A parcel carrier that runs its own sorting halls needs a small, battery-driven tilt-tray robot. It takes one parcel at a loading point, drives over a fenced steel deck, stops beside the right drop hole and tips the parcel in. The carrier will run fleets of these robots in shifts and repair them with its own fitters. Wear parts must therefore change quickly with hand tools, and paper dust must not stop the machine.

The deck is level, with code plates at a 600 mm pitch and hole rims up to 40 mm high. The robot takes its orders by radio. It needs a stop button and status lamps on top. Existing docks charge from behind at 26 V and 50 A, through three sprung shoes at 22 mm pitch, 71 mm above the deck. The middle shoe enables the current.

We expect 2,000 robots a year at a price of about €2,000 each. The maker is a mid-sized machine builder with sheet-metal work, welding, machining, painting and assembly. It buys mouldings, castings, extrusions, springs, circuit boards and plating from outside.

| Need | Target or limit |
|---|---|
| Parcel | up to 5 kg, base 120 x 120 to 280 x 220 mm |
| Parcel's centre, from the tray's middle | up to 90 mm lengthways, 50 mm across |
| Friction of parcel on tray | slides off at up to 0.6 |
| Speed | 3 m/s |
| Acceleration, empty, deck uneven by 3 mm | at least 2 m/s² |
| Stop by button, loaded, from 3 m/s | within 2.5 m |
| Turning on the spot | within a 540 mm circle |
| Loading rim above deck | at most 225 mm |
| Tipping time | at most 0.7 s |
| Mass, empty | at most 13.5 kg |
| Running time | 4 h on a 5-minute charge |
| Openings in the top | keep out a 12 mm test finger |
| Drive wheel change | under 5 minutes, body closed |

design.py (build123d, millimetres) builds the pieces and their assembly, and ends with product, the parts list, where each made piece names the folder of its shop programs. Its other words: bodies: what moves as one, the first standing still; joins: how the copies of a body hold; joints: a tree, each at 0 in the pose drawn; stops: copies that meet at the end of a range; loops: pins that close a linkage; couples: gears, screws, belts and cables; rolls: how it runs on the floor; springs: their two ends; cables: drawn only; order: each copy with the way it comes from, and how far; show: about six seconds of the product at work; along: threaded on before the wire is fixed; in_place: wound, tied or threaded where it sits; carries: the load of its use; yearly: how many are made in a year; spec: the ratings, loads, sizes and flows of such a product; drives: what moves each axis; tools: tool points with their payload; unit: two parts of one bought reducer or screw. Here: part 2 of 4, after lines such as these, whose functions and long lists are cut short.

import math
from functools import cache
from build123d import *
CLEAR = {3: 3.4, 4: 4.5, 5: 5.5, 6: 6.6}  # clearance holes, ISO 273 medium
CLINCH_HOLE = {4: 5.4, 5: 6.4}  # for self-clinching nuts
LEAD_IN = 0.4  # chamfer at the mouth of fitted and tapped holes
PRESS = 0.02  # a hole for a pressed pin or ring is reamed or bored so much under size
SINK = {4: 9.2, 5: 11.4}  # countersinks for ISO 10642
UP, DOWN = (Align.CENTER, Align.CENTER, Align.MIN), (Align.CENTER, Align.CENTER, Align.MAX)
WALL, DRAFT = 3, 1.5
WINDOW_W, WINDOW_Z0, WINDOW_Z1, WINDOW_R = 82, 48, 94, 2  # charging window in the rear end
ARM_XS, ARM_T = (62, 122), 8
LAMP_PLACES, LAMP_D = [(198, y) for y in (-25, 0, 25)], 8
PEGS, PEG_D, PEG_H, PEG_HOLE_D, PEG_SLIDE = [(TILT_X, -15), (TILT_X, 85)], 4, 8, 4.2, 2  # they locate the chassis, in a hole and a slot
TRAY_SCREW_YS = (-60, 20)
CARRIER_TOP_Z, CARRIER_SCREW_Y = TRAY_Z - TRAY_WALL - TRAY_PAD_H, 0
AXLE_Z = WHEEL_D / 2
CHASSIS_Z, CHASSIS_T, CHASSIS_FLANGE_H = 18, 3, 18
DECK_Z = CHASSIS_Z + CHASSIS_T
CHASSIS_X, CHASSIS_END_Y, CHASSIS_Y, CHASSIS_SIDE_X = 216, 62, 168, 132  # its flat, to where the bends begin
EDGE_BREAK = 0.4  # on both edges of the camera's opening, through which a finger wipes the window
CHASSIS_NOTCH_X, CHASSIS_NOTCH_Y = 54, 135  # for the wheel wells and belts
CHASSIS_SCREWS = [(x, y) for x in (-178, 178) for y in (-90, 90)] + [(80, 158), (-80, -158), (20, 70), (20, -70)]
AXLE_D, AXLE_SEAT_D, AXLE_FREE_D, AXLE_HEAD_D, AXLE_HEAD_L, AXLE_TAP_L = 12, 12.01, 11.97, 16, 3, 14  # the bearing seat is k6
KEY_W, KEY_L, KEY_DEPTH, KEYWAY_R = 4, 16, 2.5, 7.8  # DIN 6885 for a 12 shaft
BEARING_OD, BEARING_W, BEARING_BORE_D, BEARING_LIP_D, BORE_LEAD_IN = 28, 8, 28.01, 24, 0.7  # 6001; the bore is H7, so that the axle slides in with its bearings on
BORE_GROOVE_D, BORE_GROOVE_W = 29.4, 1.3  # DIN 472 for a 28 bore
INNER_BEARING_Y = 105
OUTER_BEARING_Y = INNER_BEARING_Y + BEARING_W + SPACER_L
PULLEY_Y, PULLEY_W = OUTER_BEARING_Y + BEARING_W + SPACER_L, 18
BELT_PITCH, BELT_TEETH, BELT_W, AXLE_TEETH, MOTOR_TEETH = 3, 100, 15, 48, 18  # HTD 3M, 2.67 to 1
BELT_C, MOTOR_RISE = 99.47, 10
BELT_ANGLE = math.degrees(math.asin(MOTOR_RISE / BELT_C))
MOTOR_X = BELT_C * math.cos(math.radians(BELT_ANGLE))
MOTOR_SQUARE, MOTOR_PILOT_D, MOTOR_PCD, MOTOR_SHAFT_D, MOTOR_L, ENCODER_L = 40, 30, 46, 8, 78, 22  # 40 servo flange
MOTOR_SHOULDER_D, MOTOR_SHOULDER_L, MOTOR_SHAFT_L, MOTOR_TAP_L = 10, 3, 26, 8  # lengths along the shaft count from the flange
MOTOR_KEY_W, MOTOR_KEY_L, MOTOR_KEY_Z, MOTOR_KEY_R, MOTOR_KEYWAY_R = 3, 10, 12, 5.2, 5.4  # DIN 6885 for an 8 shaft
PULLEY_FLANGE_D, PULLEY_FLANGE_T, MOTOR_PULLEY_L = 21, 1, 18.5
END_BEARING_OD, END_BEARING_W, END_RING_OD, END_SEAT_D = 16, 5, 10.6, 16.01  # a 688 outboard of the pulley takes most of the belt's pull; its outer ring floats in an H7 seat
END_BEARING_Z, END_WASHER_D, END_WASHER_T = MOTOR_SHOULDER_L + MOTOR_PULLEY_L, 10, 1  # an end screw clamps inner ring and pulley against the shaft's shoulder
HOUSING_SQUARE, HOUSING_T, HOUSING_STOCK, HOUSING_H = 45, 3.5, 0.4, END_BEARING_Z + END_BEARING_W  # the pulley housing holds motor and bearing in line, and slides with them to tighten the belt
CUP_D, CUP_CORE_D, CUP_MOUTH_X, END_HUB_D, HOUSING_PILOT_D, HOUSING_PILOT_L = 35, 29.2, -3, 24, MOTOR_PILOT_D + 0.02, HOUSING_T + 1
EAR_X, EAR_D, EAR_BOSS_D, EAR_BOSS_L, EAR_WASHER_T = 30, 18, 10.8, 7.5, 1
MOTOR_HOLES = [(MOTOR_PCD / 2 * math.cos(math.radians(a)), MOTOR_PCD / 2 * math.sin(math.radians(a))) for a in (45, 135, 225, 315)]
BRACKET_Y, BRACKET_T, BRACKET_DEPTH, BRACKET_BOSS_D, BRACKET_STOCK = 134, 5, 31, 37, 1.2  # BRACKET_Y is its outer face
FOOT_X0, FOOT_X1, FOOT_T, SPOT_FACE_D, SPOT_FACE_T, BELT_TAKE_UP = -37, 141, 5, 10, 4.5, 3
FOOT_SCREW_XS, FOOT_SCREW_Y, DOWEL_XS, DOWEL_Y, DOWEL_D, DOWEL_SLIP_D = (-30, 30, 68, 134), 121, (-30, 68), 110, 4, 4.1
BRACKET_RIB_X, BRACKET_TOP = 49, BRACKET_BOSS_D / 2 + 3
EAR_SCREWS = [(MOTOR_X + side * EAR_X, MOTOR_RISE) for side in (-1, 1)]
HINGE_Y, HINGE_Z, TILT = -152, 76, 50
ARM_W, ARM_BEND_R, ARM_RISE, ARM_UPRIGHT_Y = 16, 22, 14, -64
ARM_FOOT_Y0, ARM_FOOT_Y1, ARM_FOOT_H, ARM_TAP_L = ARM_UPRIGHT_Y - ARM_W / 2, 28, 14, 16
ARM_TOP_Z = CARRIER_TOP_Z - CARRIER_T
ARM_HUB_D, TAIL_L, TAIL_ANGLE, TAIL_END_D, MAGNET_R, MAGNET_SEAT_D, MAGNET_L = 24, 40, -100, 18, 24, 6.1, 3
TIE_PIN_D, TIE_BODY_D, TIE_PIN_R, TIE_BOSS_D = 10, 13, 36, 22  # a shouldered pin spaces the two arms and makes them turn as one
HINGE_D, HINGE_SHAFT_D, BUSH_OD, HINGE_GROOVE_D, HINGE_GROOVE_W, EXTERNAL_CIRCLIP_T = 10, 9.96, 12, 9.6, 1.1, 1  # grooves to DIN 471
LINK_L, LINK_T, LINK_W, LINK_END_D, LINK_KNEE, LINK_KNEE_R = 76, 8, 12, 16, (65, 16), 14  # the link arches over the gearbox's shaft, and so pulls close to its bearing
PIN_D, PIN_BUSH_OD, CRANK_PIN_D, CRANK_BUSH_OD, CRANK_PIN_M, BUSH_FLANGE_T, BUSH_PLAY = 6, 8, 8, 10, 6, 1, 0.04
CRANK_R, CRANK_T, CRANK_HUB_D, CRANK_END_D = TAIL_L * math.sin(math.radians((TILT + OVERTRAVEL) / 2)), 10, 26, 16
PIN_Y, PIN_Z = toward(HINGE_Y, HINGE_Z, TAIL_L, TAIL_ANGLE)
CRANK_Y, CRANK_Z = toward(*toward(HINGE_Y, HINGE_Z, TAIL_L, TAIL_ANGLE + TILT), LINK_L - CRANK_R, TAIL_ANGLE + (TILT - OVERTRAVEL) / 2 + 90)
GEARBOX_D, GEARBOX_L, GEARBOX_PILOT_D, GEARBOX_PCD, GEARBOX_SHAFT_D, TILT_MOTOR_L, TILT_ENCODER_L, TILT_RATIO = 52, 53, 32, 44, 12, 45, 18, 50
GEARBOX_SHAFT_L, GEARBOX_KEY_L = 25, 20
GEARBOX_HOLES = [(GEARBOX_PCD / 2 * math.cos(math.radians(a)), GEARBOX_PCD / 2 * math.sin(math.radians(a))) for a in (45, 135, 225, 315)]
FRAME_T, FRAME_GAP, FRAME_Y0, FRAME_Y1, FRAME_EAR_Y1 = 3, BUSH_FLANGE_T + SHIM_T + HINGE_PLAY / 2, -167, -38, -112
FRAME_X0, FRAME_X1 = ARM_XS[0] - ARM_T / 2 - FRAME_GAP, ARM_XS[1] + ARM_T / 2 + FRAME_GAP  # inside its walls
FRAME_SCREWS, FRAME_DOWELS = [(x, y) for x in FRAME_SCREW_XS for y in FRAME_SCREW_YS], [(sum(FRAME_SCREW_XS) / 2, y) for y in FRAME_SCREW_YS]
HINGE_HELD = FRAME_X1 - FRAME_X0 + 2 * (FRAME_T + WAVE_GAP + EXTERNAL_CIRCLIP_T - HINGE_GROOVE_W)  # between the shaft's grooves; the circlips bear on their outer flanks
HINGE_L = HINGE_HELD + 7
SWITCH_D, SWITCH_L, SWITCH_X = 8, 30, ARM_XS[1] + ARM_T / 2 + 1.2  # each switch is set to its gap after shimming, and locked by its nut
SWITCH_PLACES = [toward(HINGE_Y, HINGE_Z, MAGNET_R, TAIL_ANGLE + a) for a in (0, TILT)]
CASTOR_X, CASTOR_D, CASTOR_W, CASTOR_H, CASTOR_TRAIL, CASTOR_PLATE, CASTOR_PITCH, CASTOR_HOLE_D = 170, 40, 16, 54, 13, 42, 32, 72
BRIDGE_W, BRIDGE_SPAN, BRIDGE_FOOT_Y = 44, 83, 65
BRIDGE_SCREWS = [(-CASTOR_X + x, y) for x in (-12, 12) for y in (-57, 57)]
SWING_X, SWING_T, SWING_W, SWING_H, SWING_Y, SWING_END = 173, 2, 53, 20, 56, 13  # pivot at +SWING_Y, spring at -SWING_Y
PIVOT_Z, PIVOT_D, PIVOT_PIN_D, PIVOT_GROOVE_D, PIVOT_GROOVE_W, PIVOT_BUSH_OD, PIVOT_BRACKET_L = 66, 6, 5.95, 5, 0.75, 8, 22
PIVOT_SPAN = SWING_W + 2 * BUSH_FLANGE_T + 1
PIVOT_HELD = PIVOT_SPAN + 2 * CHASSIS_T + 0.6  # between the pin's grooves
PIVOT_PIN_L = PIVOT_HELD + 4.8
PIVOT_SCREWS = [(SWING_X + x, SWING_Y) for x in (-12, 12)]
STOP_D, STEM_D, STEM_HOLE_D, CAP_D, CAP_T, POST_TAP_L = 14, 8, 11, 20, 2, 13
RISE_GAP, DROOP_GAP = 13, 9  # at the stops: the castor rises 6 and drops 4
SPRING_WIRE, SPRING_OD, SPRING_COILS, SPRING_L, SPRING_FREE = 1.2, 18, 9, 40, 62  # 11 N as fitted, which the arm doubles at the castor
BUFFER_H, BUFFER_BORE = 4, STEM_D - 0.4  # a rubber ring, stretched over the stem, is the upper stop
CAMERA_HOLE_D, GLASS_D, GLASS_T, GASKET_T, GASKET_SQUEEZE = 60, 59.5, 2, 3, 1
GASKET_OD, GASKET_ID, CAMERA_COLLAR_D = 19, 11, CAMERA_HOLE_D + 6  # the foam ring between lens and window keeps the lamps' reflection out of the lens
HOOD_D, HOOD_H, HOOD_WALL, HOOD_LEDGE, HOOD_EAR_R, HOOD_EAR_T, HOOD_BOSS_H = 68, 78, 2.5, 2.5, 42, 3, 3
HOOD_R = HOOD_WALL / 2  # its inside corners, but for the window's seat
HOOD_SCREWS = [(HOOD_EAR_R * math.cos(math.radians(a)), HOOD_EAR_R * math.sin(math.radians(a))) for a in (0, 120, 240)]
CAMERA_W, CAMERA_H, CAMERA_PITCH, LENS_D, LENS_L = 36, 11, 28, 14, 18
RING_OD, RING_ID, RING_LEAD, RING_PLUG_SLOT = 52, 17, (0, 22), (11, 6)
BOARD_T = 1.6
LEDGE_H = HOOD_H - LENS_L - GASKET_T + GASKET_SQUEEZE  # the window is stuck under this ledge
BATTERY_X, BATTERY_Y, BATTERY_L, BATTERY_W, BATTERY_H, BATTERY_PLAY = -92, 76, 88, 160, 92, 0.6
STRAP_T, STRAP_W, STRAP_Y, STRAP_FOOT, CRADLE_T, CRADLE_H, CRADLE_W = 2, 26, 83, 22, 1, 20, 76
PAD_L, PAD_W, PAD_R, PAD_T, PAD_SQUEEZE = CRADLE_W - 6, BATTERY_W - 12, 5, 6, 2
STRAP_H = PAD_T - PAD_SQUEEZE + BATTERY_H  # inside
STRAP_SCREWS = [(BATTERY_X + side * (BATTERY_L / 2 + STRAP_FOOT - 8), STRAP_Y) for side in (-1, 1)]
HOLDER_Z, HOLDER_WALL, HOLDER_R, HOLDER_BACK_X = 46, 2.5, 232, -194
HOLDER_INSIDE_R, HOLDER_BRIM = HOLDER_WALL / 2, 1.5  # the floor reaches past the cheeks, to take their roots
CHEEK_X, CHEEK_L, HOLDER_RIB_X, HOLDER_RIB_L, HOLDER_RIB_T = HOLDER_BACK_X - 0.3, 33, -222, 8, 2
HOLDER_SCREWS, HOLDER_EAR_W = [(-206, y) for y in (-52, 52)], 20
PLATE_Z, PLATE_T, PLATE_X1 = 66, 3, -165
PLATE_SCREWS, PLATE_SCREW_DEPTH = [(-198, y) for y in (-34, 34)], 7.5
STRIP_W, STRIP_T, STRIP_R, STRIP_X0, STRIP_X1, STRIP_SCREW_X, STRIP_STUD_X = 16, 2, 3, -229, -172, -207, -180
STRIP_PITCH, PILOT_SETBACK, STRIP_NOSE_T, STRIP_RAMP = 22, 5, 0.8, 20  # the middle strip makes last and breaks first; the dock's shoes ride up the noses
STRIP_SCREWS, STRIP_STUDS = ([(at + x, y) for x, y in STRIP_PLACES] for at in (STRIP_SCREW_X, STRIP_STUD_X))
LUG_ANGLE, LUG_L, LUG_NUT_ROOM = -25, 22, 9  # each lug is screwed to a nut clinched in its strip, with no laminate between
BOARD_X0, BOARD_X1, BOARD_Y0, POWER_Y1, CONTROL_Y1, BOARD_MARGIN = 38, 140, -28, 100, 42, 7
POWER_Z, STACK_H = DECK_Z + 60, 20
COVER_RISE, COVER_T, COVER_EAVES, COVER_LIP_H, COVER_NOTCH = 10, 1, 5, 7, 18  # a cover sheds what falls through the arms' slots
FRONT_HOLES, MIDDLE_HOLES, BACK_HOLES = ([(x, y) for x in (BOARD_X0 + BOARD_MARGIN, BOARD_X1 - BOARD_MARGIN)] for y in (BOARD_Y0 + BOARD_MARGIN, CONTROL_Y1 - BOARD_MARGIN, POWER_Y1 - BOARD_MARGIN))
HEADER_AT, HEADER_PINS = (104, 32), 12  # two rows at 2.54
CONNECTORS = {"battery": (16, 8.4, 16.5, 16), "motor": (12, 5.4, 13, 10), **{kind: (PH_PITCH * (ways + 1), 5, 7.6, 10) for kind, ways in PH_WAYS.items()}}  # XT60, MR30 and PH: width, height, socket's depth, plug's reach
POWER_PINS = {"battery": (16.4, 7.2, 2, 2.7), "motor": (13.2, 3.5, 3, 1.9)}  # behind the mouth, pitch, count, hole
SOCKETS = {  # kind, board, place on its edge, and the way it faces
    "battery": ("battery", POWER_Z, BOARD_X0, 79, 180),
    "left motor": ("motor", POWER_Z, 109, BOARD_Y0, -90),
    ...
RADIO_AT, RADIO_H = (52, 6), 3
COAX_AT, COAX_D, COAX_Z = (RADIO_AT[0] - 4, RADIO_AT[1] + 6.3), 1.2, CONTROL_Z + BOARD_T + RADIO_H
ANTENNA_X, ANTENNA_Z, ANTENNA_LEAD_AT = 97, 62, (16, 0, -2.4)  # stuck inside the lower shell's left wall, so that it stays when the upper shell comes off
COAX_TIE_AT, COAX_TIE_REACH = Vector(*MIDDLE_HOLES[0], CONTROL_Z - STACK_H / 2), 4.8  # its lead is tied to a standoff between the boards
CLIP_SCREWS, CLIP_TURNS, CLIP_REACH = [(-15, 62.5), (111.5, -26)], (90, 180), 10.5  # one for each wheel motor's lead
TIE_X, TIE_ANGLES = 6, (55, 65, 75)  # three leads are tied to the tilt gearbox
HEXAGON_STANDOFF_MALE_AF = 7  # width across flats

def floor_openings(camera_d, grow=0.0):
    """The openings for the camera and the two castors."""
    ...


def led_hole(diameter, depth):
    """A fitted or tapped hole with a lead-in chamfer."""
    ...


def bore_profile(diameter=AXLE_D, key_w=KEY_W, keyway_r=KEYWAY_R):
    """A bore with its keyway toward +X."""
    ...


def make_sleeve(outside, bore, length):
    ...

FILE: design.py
@cache
def bracket_casting():
    """The drive bracket as cast: origin on the axle in its outer face, Z inboard, Y up."""
    sole = DECK_Z - AXLE_Z
    with BuildPart() as casting:
        with BuildSketch() as plate:
            Polygon((FOOT_X0, sole - BRACKET_STOCK), (FOOT_X1, sole - BRACKET_STOCK), (FOOT_X1, BRACKET_TOP), (-16, BRACKET_TOP), (FOOT_X0, sole + 2.5 * FOOT_T), align=None)
            with Locations((MOTOR_X, MOTOR_RISE - MOTOR_SQUARE / 2 - 0.8)):  # the motor drops into this notch, and slides in it
                Rectangle(MOTOR_SQUARE + BELT_TAKE_UP + 2, 2 * MOTOR_SQUARE, align=(Align.CENTER, Align.MIN), mode=Mode.SUBTRACT)
            fillet(plate.vertices().filter_by(lambda v: v.Y > sole + 2 * FOOT_T), 6)
            fillet(plate.vertices().group_by(Axis.Y)[1], 2)
        extrude(amount=BRACKET_T, taper=DRAFT)
        lean = BRACKET_DEPTH * math.tan(math.radians(DRAFT))
        Cone(BRACKET_BOSS_D / 2, BRACKET_BOSS_D / 2 - lean, BRACKET_DEPTH, align=UP)
        with BuildSketch():  # foot
            with Locations((FOOT_X0, sole - BRACKET_STOCK)):
                Rectangle(FOOT_X1 - FOOT_X0, FOOT_T + BRACKET_STOCK, align=(Align.MIN, Align.MIN))
        extrude(amount=BRACKET_DEPTH, taper=DRAFT)
        split(bisect_by=Plane((0, sole - BRACKET_STOCK, 0), z_dir=(0, BRACKET_DEPTH, -lean)), keep=Keep.TOP)
        for z, width, top in ((BRACKET_T - 1, 3.6, BRACKET_TOP - 1.5), (BRACKET_DEPTH - 2, 2.2, sole + FOOT_T + 1)):  # gusset
            with BuildSketch(Plane.XY.offset(z)):
                with Locations((BRACKET_RIB_X, sole + 2)):
                    Rectangle(width, top - sole - 2, align=(Align.CENTER, Align.MIN))
        loft(ruled=True)
        fillet(casting.edges().filter_by(lambda edge: edge.is_interior), 0.8)
        with BuildSketch(Plane.XY.offset(BRACKET_T)):  # bosses for the pulley housing's screws
            with Locations(*EAR_SCREWS):
                Circle(EAR_BOSS_D / 2)
        extrude(amount=EAR_BOSS_L - BRACKET_T, taper=3)
        fillet(casting.edges(Select.LAST).filter_by(GeomType.CIRCLE).group_by(Axis.Z)[0], 0.8)
        with Locations(*EAR_SCREWS):  # cored for the tap drill
            Cone(1.9, 1.45, EAR_BOSS_L, align=UP, mode=Mode.SUBTRACT)
        Cone(BEARING_OD / 2 - 0.4, BEARING_OD / 2 - 1.1, BRACKET_Y - INNER_BEARING_Y - 0.5, align=UP, mode=Mode.SUBTRACT)
        Cone(BEARING_LIP_D / 2 + 0.6, BEARING_LIP_D / 2 - 0.5, BRACKET_DEPTH, align=UP, mode=Mode.SUBTRACT)
    return casting.part


def make_drive_bracket():
    sole = Plane.XZ.offset(AXLE_Z - DECK_Z)
    with BuildPart() as bracket:
        add(bracket_casting())
        split(bisect_by=sole, keep=Keep.BOTTOM)
        with Locations(*[Pos(x, y) * Rot(180, 0, 0) for x, y in EAR_SCREWS]):
            led_hole(5, EAR_BOSS_L)
        Cylinder(BEARING_BORE_D / 2, BRACKET_Y - INNER_BEARING_Y, align=UP, mode=Mode.SUBTRACT)
        Cylinder(BEARING_LIP_D / 2, BRACKET_DEPTH, align=UP, mode=Mode.SUBTRACT)
        Cone(BEARING_OD / 2 + BORE_LEAD_IN, BEARING_OD / 2 - BORE_LEAD_IN, 2 * BORE_LEAD_IN, align=UP, mode=Mode.SUBTRACT)
        with Locations((0, 0, BRACKET_Y - OUTER_BEARING_Y - BEARING_W)):
            Cylinder(BORE_GROOVE_D / 2, BORE_GROOVE_W, align=DOWN, mode=Mode.SUBTRACT)
        with Locations(sole):
            with Locations(*[(x, BRACKET_Y - FOOT_SCREW_Y, -SPOT_FACE_T) for x in FOOT_SCREW_XS]):
                Hole(CLEAR[5] / 2, FOOT_T)
                Cylinder(SPOT_FACE_D / 2, 1, align=DOWN, mode=Mode.SUBTRACT)
            with Locations(*[(x, BRACKET_Y - DOWEL_Y) for x in DOWEL_XS]):
                led_hole(DOWEL_D - PRESS, FOOT_T)
    return bracket.part


@cache
def housing_core():
    """The room of the motor's pilot, the pulley and the belt's bend."""
    with BuildPart() as core:
        with BuildSketch(Plane.XY.offset(-HOUSING_STOCK)):
            Circle(CUP_CORE_D / 2)
        extrude(amount=HOUSING_STOCK + END_BEARING_Z, taper=2.2)
        fillet(core.edges().sort_by(Axis.Z)[-1], 1)
    return core.part


@cache
def housing_casting():
    """The pulley housing as cast: origin on the motor's axis in its flange, Z outboard, the cup open toward -X for the belt."""
    with BuildPart() as casting:
        with BuildSketch(Plane.XY.offset(-HOUSING_STOCK)) as plate:
            Rectangle(HOUSING_SQUARE, HOUSING_SQUARE)
            SlotCenterToCenter(2 * EAR_X + BELT_TAKE_UP, EAR_D)
            fillet(plate.vertices().filter_by(lambda v: abs(v.X) < EAR_X), 4)
        extrude(amount=HOUSING_STOCK + HOUSING_T, taper=3)
        with BuildSketch(Plane.XY.offset(HOUSING_T)) as cup:
            Circle(CUP_D / 2)
            split(bisect_by=Plane.YZ.offset(CUP_MOUTH_X))
            Circle(END_HUB_D / 2)
            fillet(cup.vertices().filter_by(lambda v: abs(v.X - CUP_MOUTH_X) < 0.01), 1)
        extrude(amount=HOUSING_H - HOUSING_T, taper=DRAFT)
        fillet(casting.edges().filter_by(lambda edge: edge.is_interior), 0.8)
        add(housing_core(), mode=Mode.SUBTRACT)
        with Locations((0, 0, END_BEARING_Z)):
            Cone(END_BEARING_OD / 2 - 0.3, END_BEARING_OD / 2 - 0.7, END_BEARING_W, align=UP, mode=Mode.SUBTRACT)
        with BuildSketch(Plane.XY.offset(-HOUSING_STOCK)):
            with GridLocations(2 * EAR_X, 0, 2, 1):
                SlotCenterToCenter(BELT_TAKE_UP, CLEAR[5] + 0.6)
        extrude(amount=HOUSING_STOCK + HOUSING_T, taper=5, mode=Mode.SUBTRACT)
    return casting.part


def make_pulley_housing():
    with BuildPart() as housing:
        add(housing_casting())
        split(bisect_by=Plane.XY)
        with Locations(Rot(180, 0, 0)):
            led_hole(HOUSING_PILOT_D, HOUSING_PILOT_L)
        with Locations((0, 0, HOUSING_H)):
            led_hole(END_SEAT_D, END_BEARING_W)
        with Locations(*[(x, y, HOUSING_T) for x, y in MOTOR_HOLES]):
            CounterSinkHole(CLEAR[4] / 2, SINK[4] / 2, HOUSING_T, 90)
    return housing.part


# Sheet metal


def bent_strip(thickness, *points):
    """The section of a strip whose middle runs through the points, bent at an inner radius of its thickness."""
    with BuildSketch() as section:
        with BuildLine():
            FilletPolyline(*points, radius=1.5 * thickness)
        trace(line_width=thickness)
    return section.sketch


def flange(start, end, thickness, height):
    """A flange bent up from the edge start to end of a flat that lies on z = 0, to the right of its direction."""
    along = Vector(end) - Vector(start)
    across = Plane(start, x_dir=along.cross(Vector(0, 0, 1)), z_dir=-along)
    with BuildPart() as bend:
        extrude(across * bent_strip(thickness, (-1, thickness / 2), (1.5 * thickness, thickness / 2), (1.5 * thickness, height)), amount=along.length, dir=along)
    return bend.part


def both_drives(places):
    """Places on the left drive, followed by the same on the right one, which is turned half round."""
    return [(side * x, side * y) for side in (1, -1) for x, y in places]


BRACKET_SCREWS = both_drives([(x, FOOT_SCREW_Y) for x in FOOT_SCREW_XS])
DOWELS = both_drives([(x, DOWEL_Y) for x in DOWEL_XS]) + FRAME_DOWELS
CLINCH_BELOW = {4: BRIDGE_SCREWS + PIVOT_SCREWS + HOOD_SCREWS + CLIP_SCREWS, 5: FRAME_SCREWS + STRAP_SCREWS + BRACKET_SCREWS}
SCREWED_FROM_BELOW = {4: FRONT_HOLES + BACK_HOLES + HOLDER_SCREWS, 5: [(SWING_X, -SWING_Y)]}


def folded_chassis():
    quarter = [(CHASSIS_X, CHASSIS_END_Y), (CHASSIS_SIDE_X, CHASSIS_Y)]
    corners = quarter + [(-x, y) for x, y in quarter[::-1]] + [(-x, -y) for x, y in quarter] + [(x, -y) for x, y in quarter[::-1]]
    with BuildPart() as pan:
        with BuildSketch() as flat:
            Polygon(*corners, align=None)
            with GridLocations(0, 2 * CHASSIS_Y, 1, 2):
                RectangleRounded(2 * CHASSIS_NOTCH_X, 2 * (CHASSIS_Y - CHASSIS_NOTCH_Y), 4, mode=Mode.SUBTRACT)
        extrude(amount=CHASSIS_T)
        for start, end in zip(corners, corners[1:] + corners[:1]):
            if start[1] != end[1]:  # the long sides stay open
                relief = (Vector(end) - Vector(start)).normalized() * CHASSIS_T
                add(flange(Vector(start) + relief, Vector(end) - relief, CHASSIS_T, CHASSIS_FLANGE_H))
        with BuildSketch():
            add(floor_openings(CAMERA_HOLE_D))
            with Locations(PEGS[1]):
                SlotCenterToCenter(PEG_SLIDE, PEG_HOLE_D, rotation=90)
        extrude(amount=CHASSIS_T, mode=Mode.SUBTRACT)
        holes = [(PEG_HOLE_D, PEGS[:1]), (CLINCH_HOLE[4], CHASSIS_SCREWS)]
        holes += [(CLINCH_HOLE[size], places) for size, places in CLINCH_BELOW.items()] + [(CLEAR[size], places) for size, places in SCREWED_FROM_BELOW.items()]
        for diameter, places in holes:
            with Locations(*places):
                Hole(diameter / 2)
        with Locations(*[(x, y, CHASSIS_T) for x, y in DOWELS]):
            led_hole(DOWEL_SLIP_D, CHASSIS_T)
    return pan.part


def make_chassis():
    with BuildPart() as pan:
        add(folded_chassis())
        chamfer(pan.edges().filter_by(GeomType.CIRCLE).filter_by(lambda edge: abs(edge.radius - CAMERA_HOLE_D / 2) < 0.01), EDGE_BREAK)
    return pan.part


def make_castor_bridge():
    leg, top, foot = BRIDGE_SPAN / 2, CASTOR_H - DECK_Z + CHASSIS_T / 2, CHASSIS_T / 2
    with BuildPart() as bridge:
        extrude(Plane.YZ * bent_strip(CHASSIS_T, (-BRIDGE_FOOT_Y, foot), (-leg, foot), (-leg, top), (leg, top), (leg, foot), (BRIDGE_FOOT_Y, foot)), amount=BRIDGE_W / 2, both=True)
        fillet(bridge.edges().filter_by(Axis.Z).filter_by(lambda e: abs(e.center().Y) > BRIDGE_FOOT_Y - 0.1), 4)
        with GridLocations(CASTOR_PITCH, CASTOR_PITCH, 2, 2):
            Hole(CLEAR[4] / 2)
        with Locations(*[(x + CASTOR_X, y) for x, y in BRIDGE_SCREWS]):
            Hole(CLEAR[4] / 2)
    return bridge.part


def channel(thickness, width, height, length, corner):
    """A U that stands on z = 0 and runs along Y, with round corners to its legs."""
    leg = width / 2 - thickness / 2
    with BuildPart() as u:
        extrude(Plane.XZ * bent_strip(thickness, (-leg, height), (-leg, thickness / 2), (leg, thickness / 2), (leg, height)), amount=length / 2, both=True)
        fillet(u.edges().filter_by(Axis.X).group_by(Axis.Z)[-1], corner)
    return u.part


def make_castor_arm():
    with BuildPart() as arm:
        add(channel(SWING_T, SWING_W, SWING_H, 2 * (SWING_Y + SWING_END), 4))
        with GridLocations(CASTOR_PITCH, CASTOR_PITCH, 2, 2):
            Hole(CLEAR[4] / 2)
        with Locations((0, -SWING_Y)):
            Hole(STEM_HOLE_D / 2)
        with Locations(*[Location((side * SWING_W / 2, SWING_Y, PIVOT_Z - CASTOR_H), (0, side * 90, 0)) for side in (-1, 1)]):
            led_hole(PIVOT_BUSH_OD, SWING_T)
    return arm.part


def make_pivot_bracket():
    with BuildPart() as bracket:
        add(channel(CHASSIS_T, PIVOT_SPAN + 2 * CHASSIS_T, PIVOT_Z - DECK_Z + 9, PIVOT_BRACKET_L, 8))
        with Locations(*[(x - SWING_X, 0) for x, _ in PIVOT_SCREWS]):
            Hole(CLEAR[4] / 2)
        with Locations(Location((PIVOT_SPAN / 2 + CHASSIS_T, 0, PIVOT_Z - DECK_Z), (0, 90, 0))):
            led_hole(PIVOT_D, PIVOT_SPAN + 2 * CHASSIS_T)
    return bracket.part


def grooved_pin(diameter, length, held, groove_d, groove_w):
    """A pin along Z about its middle, with a clip groove on each side of the length that it holds."""
    with BuildPart() as pin:
        Cylinder(diameter / 2, length)
        chamfer(pin.edges().filter_by(GeomType.CIRCLE), LEAD_IN)
        for side in (-1, 1):
            with Locations((0, 0, side * (held + groove_w) / 2)):
                Cylinder(diameter, groove_w, mode=Mode.SUBTRACT)
                Cylinder(groove_d / 2, groove_w)
    return pin.part


def make_pivot_pin():
    return grooved_pin(PIVOT_PIN_D, PIVOT_PIN_L, PIVOT_HELD, PIVOT_GROOVE_D, PIVOT_GROOVE_W)


STOP_H, STEM_H, CAP_H = CASTOR_H - DROOP_GAP - DECK_Z, DROOP_GAP + SWING_T + RISE_GAP + BUFFER_H, SPRING_L - RISE_GAP - BUFFER_H + CAP_T


def make_spring_post():
    with BuildPart() as post:
        Cylinder(STOP_D / 2, STOP_H, align=UP)
        Cylinder(STEM_D / 2, STOP_H + STEM_H, align=UP)
        ends = post.edges().filter_by(GeomType.CIRCLE).sort_by(Axis.Z)
        chamfer([ends[0], ends[-1]], LEAD_IN)
        with Locations(Pos(0, 0, STOP_H + STEM_H), Rot(180, 0, 0)):
            led_hole(5, POST_TAP_L)
    return post.part


def make_spring_cap():
    with BuildPart() as cap:
        Cylinder(STOP_D / 2, CAP_H, align=UP)
        with Locations((0, 0, CAP_H)):
            Cylinder(CAP_D / 2, CAP_T, align=DOWN)
        Hole(CLEAR[5] / 2)
    return cap.part


def make_spring_buffer():
    return make_sleeve(STOP_D, BUFFER_BORE, BUFFER_H)


def make_castor_spring():
    return make_sleeve(SPRING_OD, SPRING_OD - 2 * SPRING_WIRE, SPRING_L)


STRAP_HALF, STRAP_END = BATTERY_L / 2 + BATTERY_PLAY, BATTERY_L / 2 + STRAP_FOOT


def make_battery_cradle():
    end = BATTERY_W / 2 + BATTERY_PLAY - CRADLE_T
    with BuildPart() as cradle:
        with BuildSketch():
            Rectangle(CRADLE_W, 2 * end)
            with Locations((0, STRAP_Y - BATTERY_Y)):
                RectangleRounded(2 * STRAP_END, STRAP_W, 3)
        extrude(amount=CRADLE_T)
        for side in (-1, 1):
            add(flange((side * CRADLE_W / 2, side * end), (-side * CRADLE_W / 2, side * end), CRADLE_T, CRADLE_H))
        fillet(cradle.edges().filter_by(Axis.Y).group_by(Axis.Z)[-1], 4)
        with Locations(*[(x - BATTERY_X, y - BATTERY_Y) for x, y in STRAP_SCREWS]):
            Hole(CLEAR[5] / 2)
    return cradle.part


def make_battery_strap():
    leg, top, foot = STRAP_HALF + STRAP_T / 2, STRAP_H + STRAP_T / 2, STRAP_T / 2
    with BuildPart() as strap:
        extrude(Plane.XZ * bent_strip(STRAP_T, (-STRAP_END, foot), (-leg, foot), (-leg, top), (leg, top), (leg, foot), (STRAP_END, foot)), amount=STRAP_W / 2, both=True)
        fillet(strap.edges().filter_by(Axis.Z).filter_by(lambda e: abs(e.center().X) > STRAP_END - 0.1), 3)
        with Locations(*[(x - BATTERY_X, 0) for x, _ in STRAP_SCREWS]):
            Hole(CLEAR[5] / 2)
    return strap.part


def make_battery_pad():
    with BuildPart() as pad:
        with BuildSketch():
            RectangleRounded(PAD_L, PAD_W, PAD_R)
        extrude(amount=PAD_T)
    return pad.part


# Tilt gear


def make_tilt_frame():
    near, far = FRAME_X0 + FRAME_T, FRAME_X1 - FRAME_T  # where the bends begin
    hinge, crank = (HINGE_Y, HINGE_Z - DECK_Z), (CRANK_Y, CRANK_Z - DECK_Z)
    ear, shoulder = hinge[1] + 13, crank[1] + GEARBOX_D / 2 + 2
    with BuildPart() as frame:
        with BuildSketch():
            Polygon((near, FRAME_Y0), (far, FRAME_Y0), (far, FRAME_EAR_Y1), (far - 8, FRAME_EAR_Y1 + 8), (far - 8, FRAME_Y1), (near, FRAME_Y1), align=None)
        extrude(amount=FRAME_T)
        add([flange((near, FRAME_Y1), (near, FRAME_Y0), FRAME_T, max(ear, shoulder)), flange((far, FRAME_Y0), (far, FRAME_EAR_Y1), FRAME_T, max(ear, shoulder))])
        tops = frame.edges().filter_by(Axis.X).group_by(Axis.Z)[-1].sort_by(Axis.Y)
        fillet(tops[-1], 24)
        fillet(frame.edges().filter_by(Axis.X).group_by(Axis.Z)[-1].sort_by(Axis.Y)[:3], 12)
        with Locations(*FRAME_SCREWS):
            Hole(CLEAR[5] / 2)
        with Locations(*[Pos(x, y) * Rot(180, 0, 0) for x, y in FRAME_DOWELS]):
            led_hole(DOWEL_D - PRESS, FRAME_T)
        with Locations(Plane.YZ.offset(FRAME_X0)):
            with Locations(crank):
                Hole(GEARBOX_PILOT_D / 2 + 0.15, FRAME_T)
                with Locations(*GEARBOX_HOLES):
                    CounterSinkHole(CLEAR[4] / 2, SINK[4] / 2, FRAME_T, 90)
        with Locations(Plane.YZ.offset(FRAME_X1 + FRAME_T)):
            with Locations(hinge):
                led_hole(HINGE_D, HINGE_L)
            with Locations(*[(y, z - DECK_Z) for y, z in SWITCH_PLACES]):
                Hole(SWITCH_D / 2, FRAME_T)
    return frame.part


TAIL_AT, MAGNET_AT = (PIN_Y - HINGE_Y, PIN_Z - HINGE_Z), (SWITCH_PLACES[0][0] - HINGE_Y, SWITCH_PLACES[0][1] - HINGE_Z)
TIE_PIN_AT = tuple(Vector(ARM_UPRIGHT_Y - HINGE_Y, ARM_RISE).normalized() * TIE_PIN_R)[:2]


def link_outline(big_d, small_d, length):
    """Two round ends joined by their tangents, the small one on +X."""
    lean = math.asin((big_d - small_d) / 2 / length)
    touches = [(x + d / 2 * math.sin(lean), side * d / 2 * math.cos(lean)) for x, d, side in ((0, big_d, -1), (length, small_d, -1), (length, small_d, 1), (0, big_d, 1))]
    with BuildSketch() as link:
        Circle(big_d / 2)
        with Locations((length, 0)):
            Circle(small_d / 2)
        Polygon(*touches, align=None)
    return link.sketch


@cache
def arm_outline():
    """The gooseneck about its hinge: X toward the robot's left, Y up."""
    upright, top = ARM_UPRIGHT_Y - HINGE_Y, ARM_TOP_Z - HINGE_Z
    with BuildSketch() as arm:
        with BuildLine():
            FilletPolyline((0, 0), (upright, ARM_RISE), (upright, top), radius=ARM_BEND_R)
        trace(line_width=ARM_W)
        with Locations((ARM_FOOT_Y0 - HINGE_Y, top)):
            Rectangle(ARM_FOOT_Y1 - ARM_FOOT_Y0, ARM_FOOT_H, align=(Align.MIN, Align.MAX))
        add(Rot(0, 0, TAIL_ANGLE) * link_outline(ARM_HUB_D, TAIL_END_D, TAIL_L))
        with Locations(TIE_PIN_AT):
            Circle(TIE_BOSS_D / 2)
        fillet(arm.vertices().sort_by_distance(TIE_PIN_AT)[:4], 6)
        corners = arm.vertices()
        fillet([corners.sort_by_distance(point)[0] for point in ((upright + ARM_W / 2, top - ARM_FOOT_H), (ARM_HUB_D / 2, -ARM_W / 2), (ARM_HUB_D / 2 - 3, ARM_W / 2 + 2))], 8)
        fillet(arm.vertices().group_by(Axis.X)[-1] + arm.vertices().group_by(Axis.Y)[-1].sort_by(Axis.X)[:1], 2)
    return arm.sketch


def make_tray_arm():
    with BuildPart() as arm:
        extrude(arm_outline(), amount=ARM_T, dir=(0, 0, 1))
        for (x, y), diameter in (((0, 0), BUSH_OD), (TAIL_AT, PIN_D - PRESS), (TIE_PIN_AT, TIE_PIN_D - PRESS)):
            with Locations(Pos(x, y, ARM_T), Pos(x, y) * Rot(180, 0, 0)):
                led_hole(diameter, ARM_T)
        with Locations((*MAGNET_AT, ARM_T)):
            Hole(MAGNET_SEAT_D / 2, MAGNET_L)
        with Locations(*[Location((y - HINGE_Y, ARM_TOP_Z - HINGE_Z, ARM_T / 2), (-90, 0, 0)) for y in (*TRAY_SCREW_YS, CARRIER_SCREW_Y)]):
            led_hole(5, ARM_TAP_L)
    return arm.part


ARM_FACE = (ARM_XS[1] - ARM_XS[0] + ARM_T) / 2  # from the middle between the arms to their outer faces


def make_tie_pin():
    with BuildPart() as pin:
        Cylinder((TIE_PIN_D + PRESS) / 2, 2 * ARM_FACE)
        chamfer(pin.edges().filter_by(GeomType.CIRCLE), 2 * LEAD_IN)
        Cylinder(TIE_BODY_D / 2, 2 * (ARM_FACE - ARM_T))
    return pin.part


LINK_EYES = [((0, 0), PIN_BUSH_OD), ((LINK_L, 0), CRANK_BUSH_OD)]  # at the cross pin and at the crank pin

def make_link():
    with BuildPart() as link:
        with BuildSketch() as flat:
            with BuildLine():
                FilletPolyline((0, 0), LINK_KNEE, (LINK_L, 0), radius=LINK_KNEE_R)
            trace(line_width=LINK_W)
            with Locations(*[place for place, _ in LINK_EYES]):
                Circle(LINK_END_D / 2)
            fillet([corner for place, _ in LINK_EYES for corner in flat.vertices().filter_by(lambda v: abs(v.distance_to((*place, 0)) - LINK_END_D / 2) < 0.01 and v.Y != 0)], 3)
        extrude(amount=LINK_T, dir=(0, 0, 1))
        for place, diameter in LINK_EYES:
            with Locations(Pos(*place) * Rot(180, 0, 0)):
                led_hole(diameter, LINK_T)
    return link.part


def make_hinge_shaft():
    return grooved_pin(HINGE_SHAFT_D, HINGE_L, HINGE_HELD, HINGE_GROOVE_D, HINGE_GROOVE_W)


def make_crank():
    """The keyway and its set screw lie toward +X, the pin toward -X."""
    with BuildPart() as crank:
        extrude(Rot(0, 0, 180) * link_outline(CRANK_HUB_D, CRANK_END_D, CRANK_R), amount=CRANK_T)
        extrude(bore_profile(), amount=CRANK_T, mode=Mode.SUBTRACT)
        with Locations(Rot(180, 0, 0)):
            led_hole(GEARBOX_SHAFT_D, CRANK_T)
        with Locations((-CRANK_R, 0, CRANK_T)):
            led_hole(CRANK_PIN_M, CRANK_T)
        with Locations(Location((CRANK_HUB_D / 2, 0, CRANK_T / 2), (0, 90, 0))):
            Hole(4 / 2, CRANK_HUB_D / 2 - AXLE_D / 2)
    return crank.part


# Camera and charging contacts


def make_camera_hood():
    def wall(inset, z):
        return HOOD_D / 2 - inset - z * math.tan(math.radians(DRAFT)), z

    step, roof = LEDGE_H + HOOD_WALL, HOOD_H - HOOD_WALL
    with BuildPart() as hood:
        with BuildSketch(Plane.XZ) as section:
            Polygon(wall(0, 0), wall(0, step), wall(HOOD_LEDGE, step), wall(HOOD_LEDGE, HOOD_H), (LENS_D / 2 + 0.1, HOOD_H), (LENS_D / 2 + 0.2, roof),
                    wall(HOOD_LEDGE + HOOD_WALL, roof), wall(HOOD_LEDGE + HOOD_WALL, LEDGE_H), wall(HOOD_WALL, LEDGE_H), wall(HOOD_WALL, 0), align=None)
            for corner, radius in ((wall(HOOD_LEDGE, HOOD_H), HOOD_R + HOOD_WALL), (wall(HOOD_LEDGE + HOOD_WALL, roof), HOOD_R), (wall(HOOD_LEDGE, step), HOOD_R)):
                fillet(section.vertices().sort_by_distance(corner)[0], radius)
        revolve(axis=Axis.Z)
        with BuildSketch():
            with PolarLocations(HOOD_EAR_R - 4, len(HOOD_SCREWS)):
                SlotCenterToCenter(8, 11)
            Circle((HOOD_D - HOOD_WALL) / 2, mode=Mode.SUBTRACT)
        extrude(amount=HOOD_EAR_T, taper=2)
        with Locations(*[(side * CAMERA_PITCH / 2, 0, roof) for side in (-1, 1)]):
            Cone(3.2, 3.4, HOOD_BOSS_H, align=DOWN)
            Hole(CLEAR[3] / 2)
        with Locations(*HOOD_SCREWS):
            Hole(CLEAR[4] / 2)
        with BuildSketch(Plane.XY.offset(HOOD_H)):  # the light ring's plug passes through here
            with Locations(RING_LEAD):
                RectangleRounded(*RING_PLUG_SLOT, 1)
        extrude(amount=-HOOD_WALL, taper=-2, mode=Mode.SUBTRACT)
    return hood.part


def make_camera_window():
    with BuildPart() as glass:
        Cylinder(GLASS_D / 2, GLASS_T, align=UP)
    return glass.part


def make_window_gasket():
    return make_sleeve(GASKET_OD, GASKET_ID, GASKET_T)


def make_light_ring():
    with BuildPart() as board:
        add(make_sleeve(RING_OD, RING_ID, BOARD_T))
        with GridLocations(CAMERA_PITCH, 0, 2, 1):
            Hole(3.2 / 2)
    return board.part


def make_contact_holder():
    def between_ends(point):
        return CHEEK_X - CHEEK_L + 1 < point.X < CHEEK_X - 1

    half, ledge = WINDOW_W / 2, PLATE_Z - HOLDER_Z
    with BuildSketch() as cheeks:  # they line the window
        with Locations(*[(CHEEK_X, side * (half + HOLDER_WALL / 2 - 0.1)) for side in (-1, 1)]):
            Rectangle(CHEEK_L, HOLDER_WALL, align=(Align.MAX, Align.CENTER))
    with BuildSketch() as walls:  # with the back wall, and the bosses and ribs that carry the contact plate
        add(cheeks.sketch)
        with Locations((CHEEK_X, 0)):
            Rectangle(HOLDER_WALL, WINDOW_W + 2, align=(Align.MAX, Align.CENTER))
        with Locations(*PLATE_SCREWS):
            Circle(3.3)
        with Locations(*[(HOLDER_RIB_X, side * (half - 3)) for side in (-1, 1)]):
            SlotOverall(HOLDER_RIB_L, HOLDER_RIB_T, rotation=90)
        fillet(walls.vertices().filter_by(between_ends).filter_by(lambda v: abs(v.Y) > half - 1 or v.X > PLATE_SCREWS[0][0]), HOLDER_INSIDE_R)
    with BuildPart() as holder:
        with BuildSketch():  # floor
            with Locations((HOLDER_BACK_X, 0)):
                Rectangle(40, WINDOW_W + 2 * (HOLDER_WALL + HOLDER_BRIM), align=(Align.MAX, Align.CENTER))
            Circle(HOLDER_R, mode=Mode.INTERSECT)
            with Locations((HOLDER_SCREWS[0][0], 0)):
                SlotCenterToCenter(2 * HOLDER_SCREWS[1][1], HOLDER_EAR_W, rotation=90)
        extrude(amount=HOLDER_WALL, taper=1)
        extrude(walls.sketch, amount=ledge, taper=0.6)
        fillet(holder.edges(Select.NEW).filter_by(lambda edge: between_ends(edge @ 0.5)), HOLDER_INSIDE_R)
        extrude(cheeks.sketch, amount=WINDOW_Z1 + 1 - HOLDER_Z, taper=0.6)
        with Locations(*HOLDER_SCREWS):
            Hole(CLEAR[4] / 2)
        with Locations(*[(x, y, ledge) for x, y in PLATE_SCREWS]):
            Cone(1.1, 1.2, PLATE_SCREW_DEPTH, align=DOWN, mode=Mode.SUBTRACT)
        with Locations(*PLATE_SCREWS):  # the bosses are cored from below
            Cone(1.8, 1.6, ledge - PLATE_SCREW_DEPTH - 2, align=UP, mode=Mode.SUBTRACT)
    return holder.part


def make_contact_plate():
    with BuildPart() as plate:
        with BuildSketch() as flat:
            with Locations((PLATE_X1, 0)):
                Rectangle(HOLDER_R, WINDOW_W - 0.6, align=(Align.MAX, Align.CENTER))
            Circle(HOLDER_R, mode=Mode.INTERSECT)
            fillet(flat.vertices(), 2)
        extrude(amount=PLATE_T)
        with Locations(*PLATE_SCREWS, *STRIP_SCREWS):
            Hole(CLEAR[3] / 2)
        with Locations(*STRIP_STUDS):
            Hole(LUG_NUT_ROOM / 2)
    return plate.part


STRIP_HOLES = [(STRIP_SCREW_X, CLEAR[3]), (STRIP_STUD_X, CLINCH_HOLE[5])]


def make_contact_strip():
    with BuildPart() as strip:
        with BuildSketch():
            with Locations(((STRIP_X0 + STRIP_X1) / 2, 0)):
                RectangleRounded(STRIP_X1 - STRIP_X0, STRIP_W, STRIP_R)
        extrude(amount=STRIP_T)
        split(bisect_by=Plane((STRIP_X0, 0, STRIP_NOSE_T), z_dir=Vector(0, 0, 1).rotate(Axis.Y, -STRIP_RAMP)), keep=Keep.BOTTOM)
        for x, diameter in STRIP_HOLES:
            with Locations((x, 0)):
                Hole(diameter / 2)
    return strip.part


# Boards


def bare_board(y1, holes):
    with BuildPart() as board:
        with BuildSketch():
            with Locations(((BOARD_X0 + BOARD_X1) / 2, (BOARD_Y0 + y1) / 2)):
                RectangleRounded(BOARD_X1 - BOARD_X0, y1 - BOARD_Y0, 3)
        extrude(amount=BOARD_T)
        with Locations(*holes):
            Hole(4.3 / 2)
    return board.part


def make_power_board():
    with BuildPart() as board:
        add(bare_board(POWER_Y1, FRONT_HOLES + MIDDLE_HOLES + BACK_HOLES))
        for kind, _, x, y, turn in SOCKETS.values():
            if kind in POWER_PINS:
                behind, pitch, count, d = POWER_PINS[kind]
                with Locations(Location((x, y), turn) * Pos(-behind, 0)), GridLocations(0, pitch, 1, count):
                    Hole(d / 2)
    return board.part


def make_control_board():
    return bare_board(CONTROL_Y1, FRONT_HOLES + MIDDLE_HOLES)


def make_board_cover():
    x0, x1, y0 = BOARD_X0 - COVER_EAVES, BOARD_X1 + COVER_EAVES, BOARD_Y0 - COVER_EAVES
    with BuildPart() as cover:
        with BuildSketch() as flat:
            Polygon((x0, y0), (x1, y0), (x1, CONTROL_Y1), (x0, CONTROL_Y1), align=None)
            with Locations((x0, COAX_AT[1])):  # a finger reaches the antenna's socket here
                RectangleRounded(2 * (COAX_AT[0] + 5 - x0), COVER_NOTCH, 4, mode=Mode.SUBTRACT)
            fillet(flat.vertices().group_by(Axis.X)[0].sort_by(Axis.Y)[:-1] + flat.vertices().group_by(Axis.X)[-1].sort_by(Axis.Y)[:1], 3)
        extrude(amount=COVER_T)
        add(flange((x1, CONTROL_Y1), (x0, CONTROL_Y1), COVER_T, COVER_LIP_H))  # keeps drips off the power board
        fillet(cover.edges().filter_by(Axis.Y).group_by(Axis.Z)[-1], 2)
        with Locations(*FRONT_HOLES, *MIDDLE_HOLES):
            Hole(CLEAR[4] / 2)
    return cover.part


# Bought units


def pitch_radius(teeth):
    return teeth * BELT_PITCH / (2 * math.pi)


def pulley_teeth(teeth, phase):
    with BuildSketch() as toothed:
        Circle(pitch_radius(teeth) - 0.38)
        with PolarLocations(pitch_radius(teeth) - 0.38, teeth, start_angle=phase):
            SlotOverall(2.56, 1.96, mode=Mode.SUBTRACT)
    return toothed.sketch


BELT_LEAN = math.asin((pitch_radius(AXLE_TEETH) - pitch_radius(MOTOR_TEETH)) / BELT_C)


def belt_point(s, out):
    """The point s along the belt, clockwise from where it leaves the axle pulley, and out from its pitch line."""
    r1, r2, a = pitch_radius(AXLE_TEETH), pitch_radius(MOTOR_TEETH), BELT_LEAN
    run, wrap = BELT_C * math.cos(a), r2 * (math.pi - 2 * a)
    if s < run:
        return (r1 + out) * math.sin(a) + s * math.cos(a), (r1 + out) * math.cos(a) - s * math.sin(a)
    if s < run + wrap:
        t = math.pi / 2 - a - (s - run) / r2
        return BELT_C + (r2 + out) * math.cos(t), (r2 + out) * math.sin(t)
    s -= run + wrap
    if s < run:
        return BELT_C + (r2 + out) * math.sin(a) - s * math.cos(a), -(r2 + out) * math.cos(a) - s * math.sin(a)
    t = a - math.pi / 2 - (s - run) / r1
    return (r1 + out) * math.cos(t), (r1 + out) * math.sin(t)


def make_belt():
    tooth = [(-1.1, -0.38), (-0.8, -1.1), (-0.35, -1.52), (0.35, -1.52), (0.8, -1.1), (1.1, -0.38)]
    with BuildPart() as belt:
        with BuildSketch():
            add(link_outline(2 * pitch_radius(AXLE_TEETH) + 1.6, 2 * pitch_radius(MOTOR_TEETH) + 1.6, BELT_C))
            Polygon(*[belt_point((k + 0.5) * BELT_PITCH + along, out) for k in range(BELT_TEETH) for along, out in tooth][::-1], align=None, mode=Mode.SUBTRACT)
        extrude(amount=BELT_W / 2, both=True)
    return belt.part


def make_axle_pulley():
    phase = 90 - math.degrees(BELT_LEAN) - BELT_ANGLE - 180 / AXLE_TEETH
    with BuildPart() as pulley:
        extrude(pulley_teeth(AXLE_TEETH, phase), amount=PULLEY_W)
        extrude(bore_profile(), amount=PULLEY_W, mode=Mode.SUBTRACT)
    return pulley.part


def make_motor_pulley():
    phase = 90 - math.degrees(BELT_LEAN) - BELT_ANGLE + 360 * (BELT_C * math.cos(BELT_LEAN) / BELT_PITCH - 0.5) / MOTOR_TEETH
    with BuildPart() as pulley:
        extrude(pulley_teeth(MOTOR_TEETH, phase), amount=PULLEY_W)
        with Locations((0, 0, 0), (0, 0, PULLEY_W - PULLEY_FLANGE_T)):
            Cylinder(PULLEY_FLANGE_D / 2, PULLEY_FLANGE_T, align=UP)
        Cylinder(END_RING_OD / 2, MOTOR_PULLEY_L, align=UP)  # the hub bears on the bearing's inner ring alone
        extrude(bore_profile(MOTOR_SHAFT_D, MOTOR_KEY_W, MOTOR_KEYWAY_R), amount=MOTOR_PULLEY_L, mode=Mode.SUBTRACT)
    return pulley.part


def make_drive_motor():
    """Origin in the mounting face, shaft along +Z."""
    with BuildPart() as motor:
        with BuildSketch() as square:
            Rectangle(MOTOR_SQUARE, MOTOR_SQUARE)
            chamfer(square.vertices(), 2)
        extrude(amount=-MOTOR_L)
        with Locations((0, 0, -9)), PolarLocations(MOTOR_SQUARE / math.sqrt(2), 4, start_angle=45):
            Cylinder(9, MOTOR_L, align=DOWN, mode=Mode.SUBTRACT)
        Cylinder(MOTOR_PILOT_D / 2, 2.5, align=UP)
        with Locations((0, 0, -12)):
            Cylinder(9.5, MOTOR_L - 22, align=DOWN, mode=Mode.SUBTRACT)
        Hole(MOTOR_SHOULDER_D / 2 + 0.03)
        with Locations(*MOTOR_HOLES):
            Hole(4 / 2, 9)
    return motor.part


def make_drive_rotor():
    with BuildPart() as rotor:
        with Locations((0, 0, MOTOR_SHAFT_L)):
            Cylinder(MOTOR_SHAFT_D / 2, MOTOR_SHAFT_L + MOTOR_L + 12, align=DOWN)
            chamfer(rotor.edges().sort_by(Axis.Z)[-1], LEAD_IN)
            Hole(3 / 2, MOTOR_TAP_L)
        with Locations((0, 0, MOTOR_SHOULDER_L)):
            Cylinder(MOTOR_SHOULDER_D / 2, MOTOR_SHOULDER_L + MOTOR_L - 1, align=DOWN)
        with Locations((0, 0, -12.2)):
            Cylinder(9, MOTOR_L - 22.4, align=DOWN)
        with BuildSketch(Plane.YZ):  # its key
            with Locations((0, MOTOR_KEY_Z)):
                SlotOverall(MOTOR_KEY_L, MOTOR_KEY_W, rotation=90)
        extrude(amount=MOTOR_KEY_R)
    return rotor.part


def make_drive_encoder():
    with BuildPart() as encoder:
        with BuildSketch(Plane.XY.offset(-MOTOR_L)):
            RectangleRounded(MOTOR_SQUARE - 1, MOTOR_SQUARE - 1, 8)
        extrude(amount=4 - ENCODER_L)
        fillet(encoder.edges().group_by(Axis.Z)[0], 2)
        with Locations((0, 0, 4 - MOTOR_L - ENCODER_L)), GridLocations(0, 18, 1, 2):  # outlets of the two leads
            Cylinder(4.5, 4, align=DOWN)
        with Locations((0, 0, -MOTOR_L)):
            Hole(MOTOR_SHAFT_D / 2 + 0.3, 13)
    return encoder.part


def make_tilt_gearbox():
    """Origin in the mounting face, shaft along +Z."""
    with BuildPart() as gearbox:
        Cylinder(GEARBOX_D / 2, GEARBOX_L, align=DOWN)
        chamfer(gearbox.edges().filter_by(GeomType.CIRCLE), 1)
        Cylinder(GEARBOX_PILOT_D / 2, 2, align=UP)
        with Locations((0, 0, -18)):  # room of the two planet stages
            Cylinder(20, GEARBOX_L - 24, align=DOWN, mode=Mode.SUBTRACT)
        Hole(GEARBOX_SHAFT_D / 2 + 0.03)
        with Locations(*GEARBOX_HOLES):
            Hole(4 / 2, 10)
    return gearbox.part


def make_tilt_output():
    with BuildPart() as output:
        with Locations((0, 0, GEARBOX_SHAFT_L)):
            Cylinder(GEARBOX_SHAFT_D / 2, GEARBOX_SHAFT_L + 20, align=DOWN)
        chamfer(output.edges().sort_by(Axis.Z)[-1], 0.5)
        with Locations((0, 0, -18.2)):  # planet carrier
            Cylinder(19, 12, align=DOWN)
        with Locations((0, 0, -22)):  # room of the sun gear
            Cylinder(3.5, 9, align=DOWN, mode=Mode.SUBTRACT)
        with BuildSketch(Plane.YZ):  # its key
            with Locations((0, GEARBOX_SHAFT_L - 1.5 - GEARBOX_KEY_L / 2)):
                SlotOverall(GEARBOX_KEY_L, KEY_W, rotation=90)
        extrude(amount=GEARBOX_SHAFT_D / 2 - KEY_DEPTH + KEY_W)
    return output.part


def make_tilt_motor():
    with BuildPart() as motor:
        with Locations((0, 0, -GEARBOX_L)):
            Cylinder(GEARBOX_D / 2 - 1, TILT_MOTOR_L, align=DOWN)
            with Locations((0, 0, -6)):
                Cylinder(13.5, TILT_MOTOR_L - 12, align=DOWN, mode=Mode.SUBTRACT)
            with Locations((0, GEARBOX_D / 2 + 1, 10 - TILT_MOTOR_L)):  # outlet of the lead
                Box(12, 12, 14)
        Hole(3.03)
    return motor.part


def make_tilt_rotor():
    with BuildPart() as rotor:
        with Locations((0, 0, -22.5)):
            Cylinder(3, GEARBOX_L + TILT_MOTOR_L - 14.5, align=DOWN)
        with Locations((0, 0, -GEARBOX_L - 6.2)):
            Cylinder(13, TILT_MOTOR_L - 12.4, align=DOWN)
    return rotor.part


def make_tilt_encoder():
    with BuildPart() as encoder:
        with Locations((0, 0, -GEARBOX_L - TILT_MOTOR_L)):
            Cylinder(21, TILT_ENCODER_L, align=DOWN)
            fillet(encoder.edges().sort_by(Axis.Z)[0], 2)
            Hole(3.3, 10)
            with Locations(Location((0, 19, -TILT_ENCODER_L / 2), (-90, 0, 0))):  # outlet of the lead
                Cylinder(4, 6, align=UP)
    return encoder.part


def make_hall_switch():
    with BuildPart() as switch:
        Cylinder(SWITCH_D / 2, SWITCH_L - 4, align=UP)
        chamfer(switch.edges().filter_by(GeomType.CIRCLE), 0.5)
        Cylinder(2.8, SWITCH_L, align=UP)
    return switch.part


def make_castor_plate():
    """Origin in the top of the plate, on the swivel axis."""
    with BuildPart() as plate:
        with BuildSketch():
            RectangleRounded(CASTOR_PLATE, CASTOR_PLATE, 4)
            with GridLocations(CASTOR_PITCH, CASTOR_PITCH, 2, 2):
                Circle(CLEAR[4] / 2, mode=Mode.SUBTRACT)
        extrude(amount=-2)
        with BuildSketch(Plane.XZ):  # upper race, and the king pin riveted under the fork
            Polygon((0, -2), (11, -2), (14, -4.8), (3.5, -4.8), (3.5, -10.2), (5, -10.2), (3.5, -11.6), (0, -11.6), align=None)
        revolve(axis=Axis.Z)
    return plate.part


def make_castor_fork():
    axle = CASTOR_D / 2 - CASTOR_H
    with BuildPart() as fork:
        extrude(Plane.YZ * bent_strip(2, (-11, -CASTOR_H), (-11, -9), (11, -9), (11, -CASTOR_H)), amount=CASTOR_D, both=True)
        with BuildSketch(Plane.XZ) as side:
            Polygon((15, -8), (-15, -8), (-CASTOR_TRAIL - 7, axle - 6), (-CASTOR_TRAIL + 4, axle - 6), (15, -14), align=None)
            fillet(side.vertices().group_by(Axis.Y)[0], 4)
        extrude(amount=CASTOR_D, both=True, mode=Mode.INTERSECT)
        with Locations((0, 0, -8)):  # lower race
            Cone(15, 14, 3, align=UP)
            Hole(3.6)
        with Locations(Location((-CASTOR_TRAIL, 0, axle), (90, 0, 0))):  # axle rivet
            Cylinder(2.5, 24)
            with Locations((0, 0, -13), (0, 0, 13)):
                Cylinder(4.5, 2)
    return fork.part


def make_castor_wheel():
    with BuildPart() as wheel:
        Cylinder(CASTOR_D / 2, CASTOR_W)
        fillet(wheel.edges().filter_by(GeomType.CIRCLE), 3)
        with Locations((0, 0, -CASTOR_W / 2), (0, 0, CASTOR_W / 2)):
            Cylinder(CASTOR_D / 2 - 6, 4, mode=Mode.SUBTRACT)
        Cylinder(6, 19.6)
        Hole(2.6)
    return wheel.part


BATTERY_OUTLETS = {"power": ((BATTERY_L / 2, 38, 62), (1, 0, 0), 16), "data": ((BATTERY_L / 2, 62, 78), (1, 0, 0), 8), "charge": ((0, -BATTERY_W / 2, 66), (0, -1, 0), 30)}


def make_battery():
    with BuildPart() as pack:
        with BuildSketch():
            RectangleRounded(BATTERY_L, BATTERY_W, 7)
        extrude(amount=BATTERY_H)
        chamfer(pack.edges().group_by(Axis.Z)[-1] + pack.edges().group_by(Axis.Z)[0], 2)
        with BuildSketch(Plane.XY.offset(BATTERY_H - 14)):  # seam of the lid over the management board
            RectangleRounded(BATTERY_L + 2, BATTERY_W + 2, 8)
            RectangleRounded(BATTERY_L - 1.6, BATTERY_W - 1.6, 6.2, mode=Mode.SUBTRACT)
        extrude(amount=-1, mode=Mode.SUBTRACT)
        with Locations((0, STRAP_Y - BATTERY_Y, BATTERY_H)), GridLocations(0, STRAP_W + 4, 1, 2):  # ribs beside the strap
            Box(BATTERY_L - 16, 3, 2, align=UP)
        for point, way, width in BATTERY_OUTLETS.values():  # grommets of its leads
            with BuildSketch(Plane(point, x_dir=Vector(way).cross(Vector(0, 0, 1)), z_dir=way)):
                RectangleRounded(width, min(width, 11), 3.5)
            extrude(amount=4)
    return pack.part


def make_camera():
    """Origin in the face that lies on the hood; the lens looks down."""
    with BuildPart() as camera:
        with BuildSketch():
            RectangleRounded(CAMERA_W, CAMERA_W, 4)
        extrude(amount=CAMERA_H)
        chamfer(camera.edges().group_by(Axis.Z)[-1], 1)
        Cylinder(LENS_D / 2, LENS_L, align=DOWN)
        with Locations((0, 0, -LENS_L)):
            Cone(5.5, 3, 2, align=UP, mode=Mode.SUBTRACT)
        with GridLocations(CAMERA_PITCH, 0, 2, 1):
            Cylinder(3 / 2, 8, align=UP, mode=Mode.SUBTRACT)
    return camera.part


def make_antenna():
    with BuildPart() as antenna:
        Box(44, 12, 0.6, align=DOWN)
        with Locations(ANTENNA_LEAD_AT):
            Box(6, 4, -ANTENNA_LEAD_AT[2], align=UP)
    return antenna.part


def make_antenna_plug():
    """Origin on top of its socket, the lead toward +Y."""
    with BuildPart() as plug:
        with Locations((0, 0, -1.2)):
            Cylinder(1.6, 2, align=UP)
        with Locations(Rot(-90, 0, 0)):
            Cylinder(0.8, 5, align=UP)
        Cylinder(1.18, 1.2, align=DOWN, mode=Mode.SUBTRACT)
    return plug.part


def make_radio():
    with BuildPart() as radio:
        Box(16, 17, 0.8, align=UP)
        with Locations((0, -2, 0)):
            Box(12, 12, RADIO_H, align=UP)  # screening can
        with Locations(Vector(COAX_AT) - Vector(RADIO_AT)):
            Cylinder(1.2, RADIO_H, align=UP)  # antenna socket
    return radio.part


def tied_lead(k):
    """Where the kth lead lies on the tilt gearbox, from its axis."""
    return (GEARBOX_D / 2 + 2.2) * math.cos(math.radians(TIE_ANGLES[k])), (GEARBOX_D / 2 + 2.2) * math.sin(math.radians(TIE_ANGLES[k]))


def make_cable_tie():
    with BuildPart() as tie:
        with BuildSketch():
            for thickness, mode in ((1.1, Mode.ADD), (0, Mode.SUBTRACT)):
                add(Rot(0, 0, TIE_ANGLES[1]) * link_outline(GEARBOX_D + 2 * thickness, 26 + 2 * thickness, 18.4), mode=mode)
            with Locations((-GEARBOX_D / 2 - 2.5, 0)):
                Rectangle(4, 6)
        extrude(amount=2, both=True)
    return tie.part


def make_antenna_tie():
    """Round a standoff at the origin and the lead that passes it on -X."""
    corners = 1.18 * HEXAGON_STANDOFF_MALE_AF - 0.1
    with BuildPart() as tie:
        with BuildSketch():
            for thickness, mode in ((1, Mode.ADD), (0, Mode.SUBTRACT)):
                add(Rot(0, 0, 180) * link_outline(corners + 2 * thickness, COAX_D + 0.2 + 2 * thickness, COAX_TIE_REACH), mode=mode)
            with Locations((0, -corners / 2 - 0.5)):
                Rectangle(4.5, 3.5, align=(Align.CENTER, Align.MAX))
        extrude(amount=1.25, both=True)
    return tie.part


def make_socket(kind):
    """Origin on the board's edge, the mouth toward +X."""
    width, height, depth, _ = CONNECTORS[kind]
    with BuildPart() as socket:
        Box(depth, width, height, align=(Align.MAX, Align.CENTER, Align.MIN))
        add(make_plug(kind, grip=0), mode=Mode.SUBTRACT)
    return socket.part


def make_plug(kind, grip=0.04):
    width, height, depth, reach = CONNECTORS[kind]
    with BuildPart() as plug:
        with BuildSketch(Plane.YZ) as nose:
            with Locations((0, height / 2)):
                Rectangle(width - 1.6 + grip, height - 1.6 + grip)
            chamfer(nose.vertices().group_by(Axis.Y)[-1], 1)  # keyed, it goes in one way only
        extrude(amount=-0.6 * depth)
        Box(reach, width, height, align=(Align.MIN, Align.CENTER, Align.MIN))
        chamfer(plug.edges().group_by(Axis.X)[-1].filter_by(Axis.Z), 1.2)
    return plug.part


def make_stacking_header():
    with BuildPart() as header:
        Box(2.54 * HEADER_PINS, 5.08, 2.5, align=UP)
        with GridLocations(2.54, 2.54, HEADER_PINS, 2):
            Box(0.64, 0.64, STACK_H - 3, align=UP)
    return header.part


def make_stacking_socket():
    with BuildPart() as socket:
        Box(2.54 * HEADER_PINS, 5.08, 8.5, align=DOWN)
        with Locations((0, 0, -2)), GridLocations(2.54, 2.54, HEADER_PINS, 2):
            Box(0.8, 0.8, 8.5, align=DOWN, mode=Mode.SUBTRACT)
    return socket.part


def make_cable_lug(barrel_d):
    """A crimp lug for an M5 stud, its barrel along +X."""
    with BuildPart() as lug:
        with BuildSketch():
            SlotCenterPoint((3, 0), (6, 0), 10)
            Circle(5.3 / 2, mode=Mode.SUBTRACT)
        extrude(amount=1.5)
        with Locations(Location((9, 0, barrel_d / 2), (0, 90, 0))):
            Cylinder(barrel_d / 2, LUG_L - 9, align=UP)
    return lug.part


def make_lamp():
    with BuildPart() as bezel:
        Cylinder(5, 1.5, align=UP)
        chamfer(bezel.edges().group_by(Axis.Z)[-1], 0.5)
        Cylinder(LAMP_D / 2, 18, align=DOWN)
        with Locations((0, 0, 1.5)):
            Hole(3, 3.5)
    return bezel.part
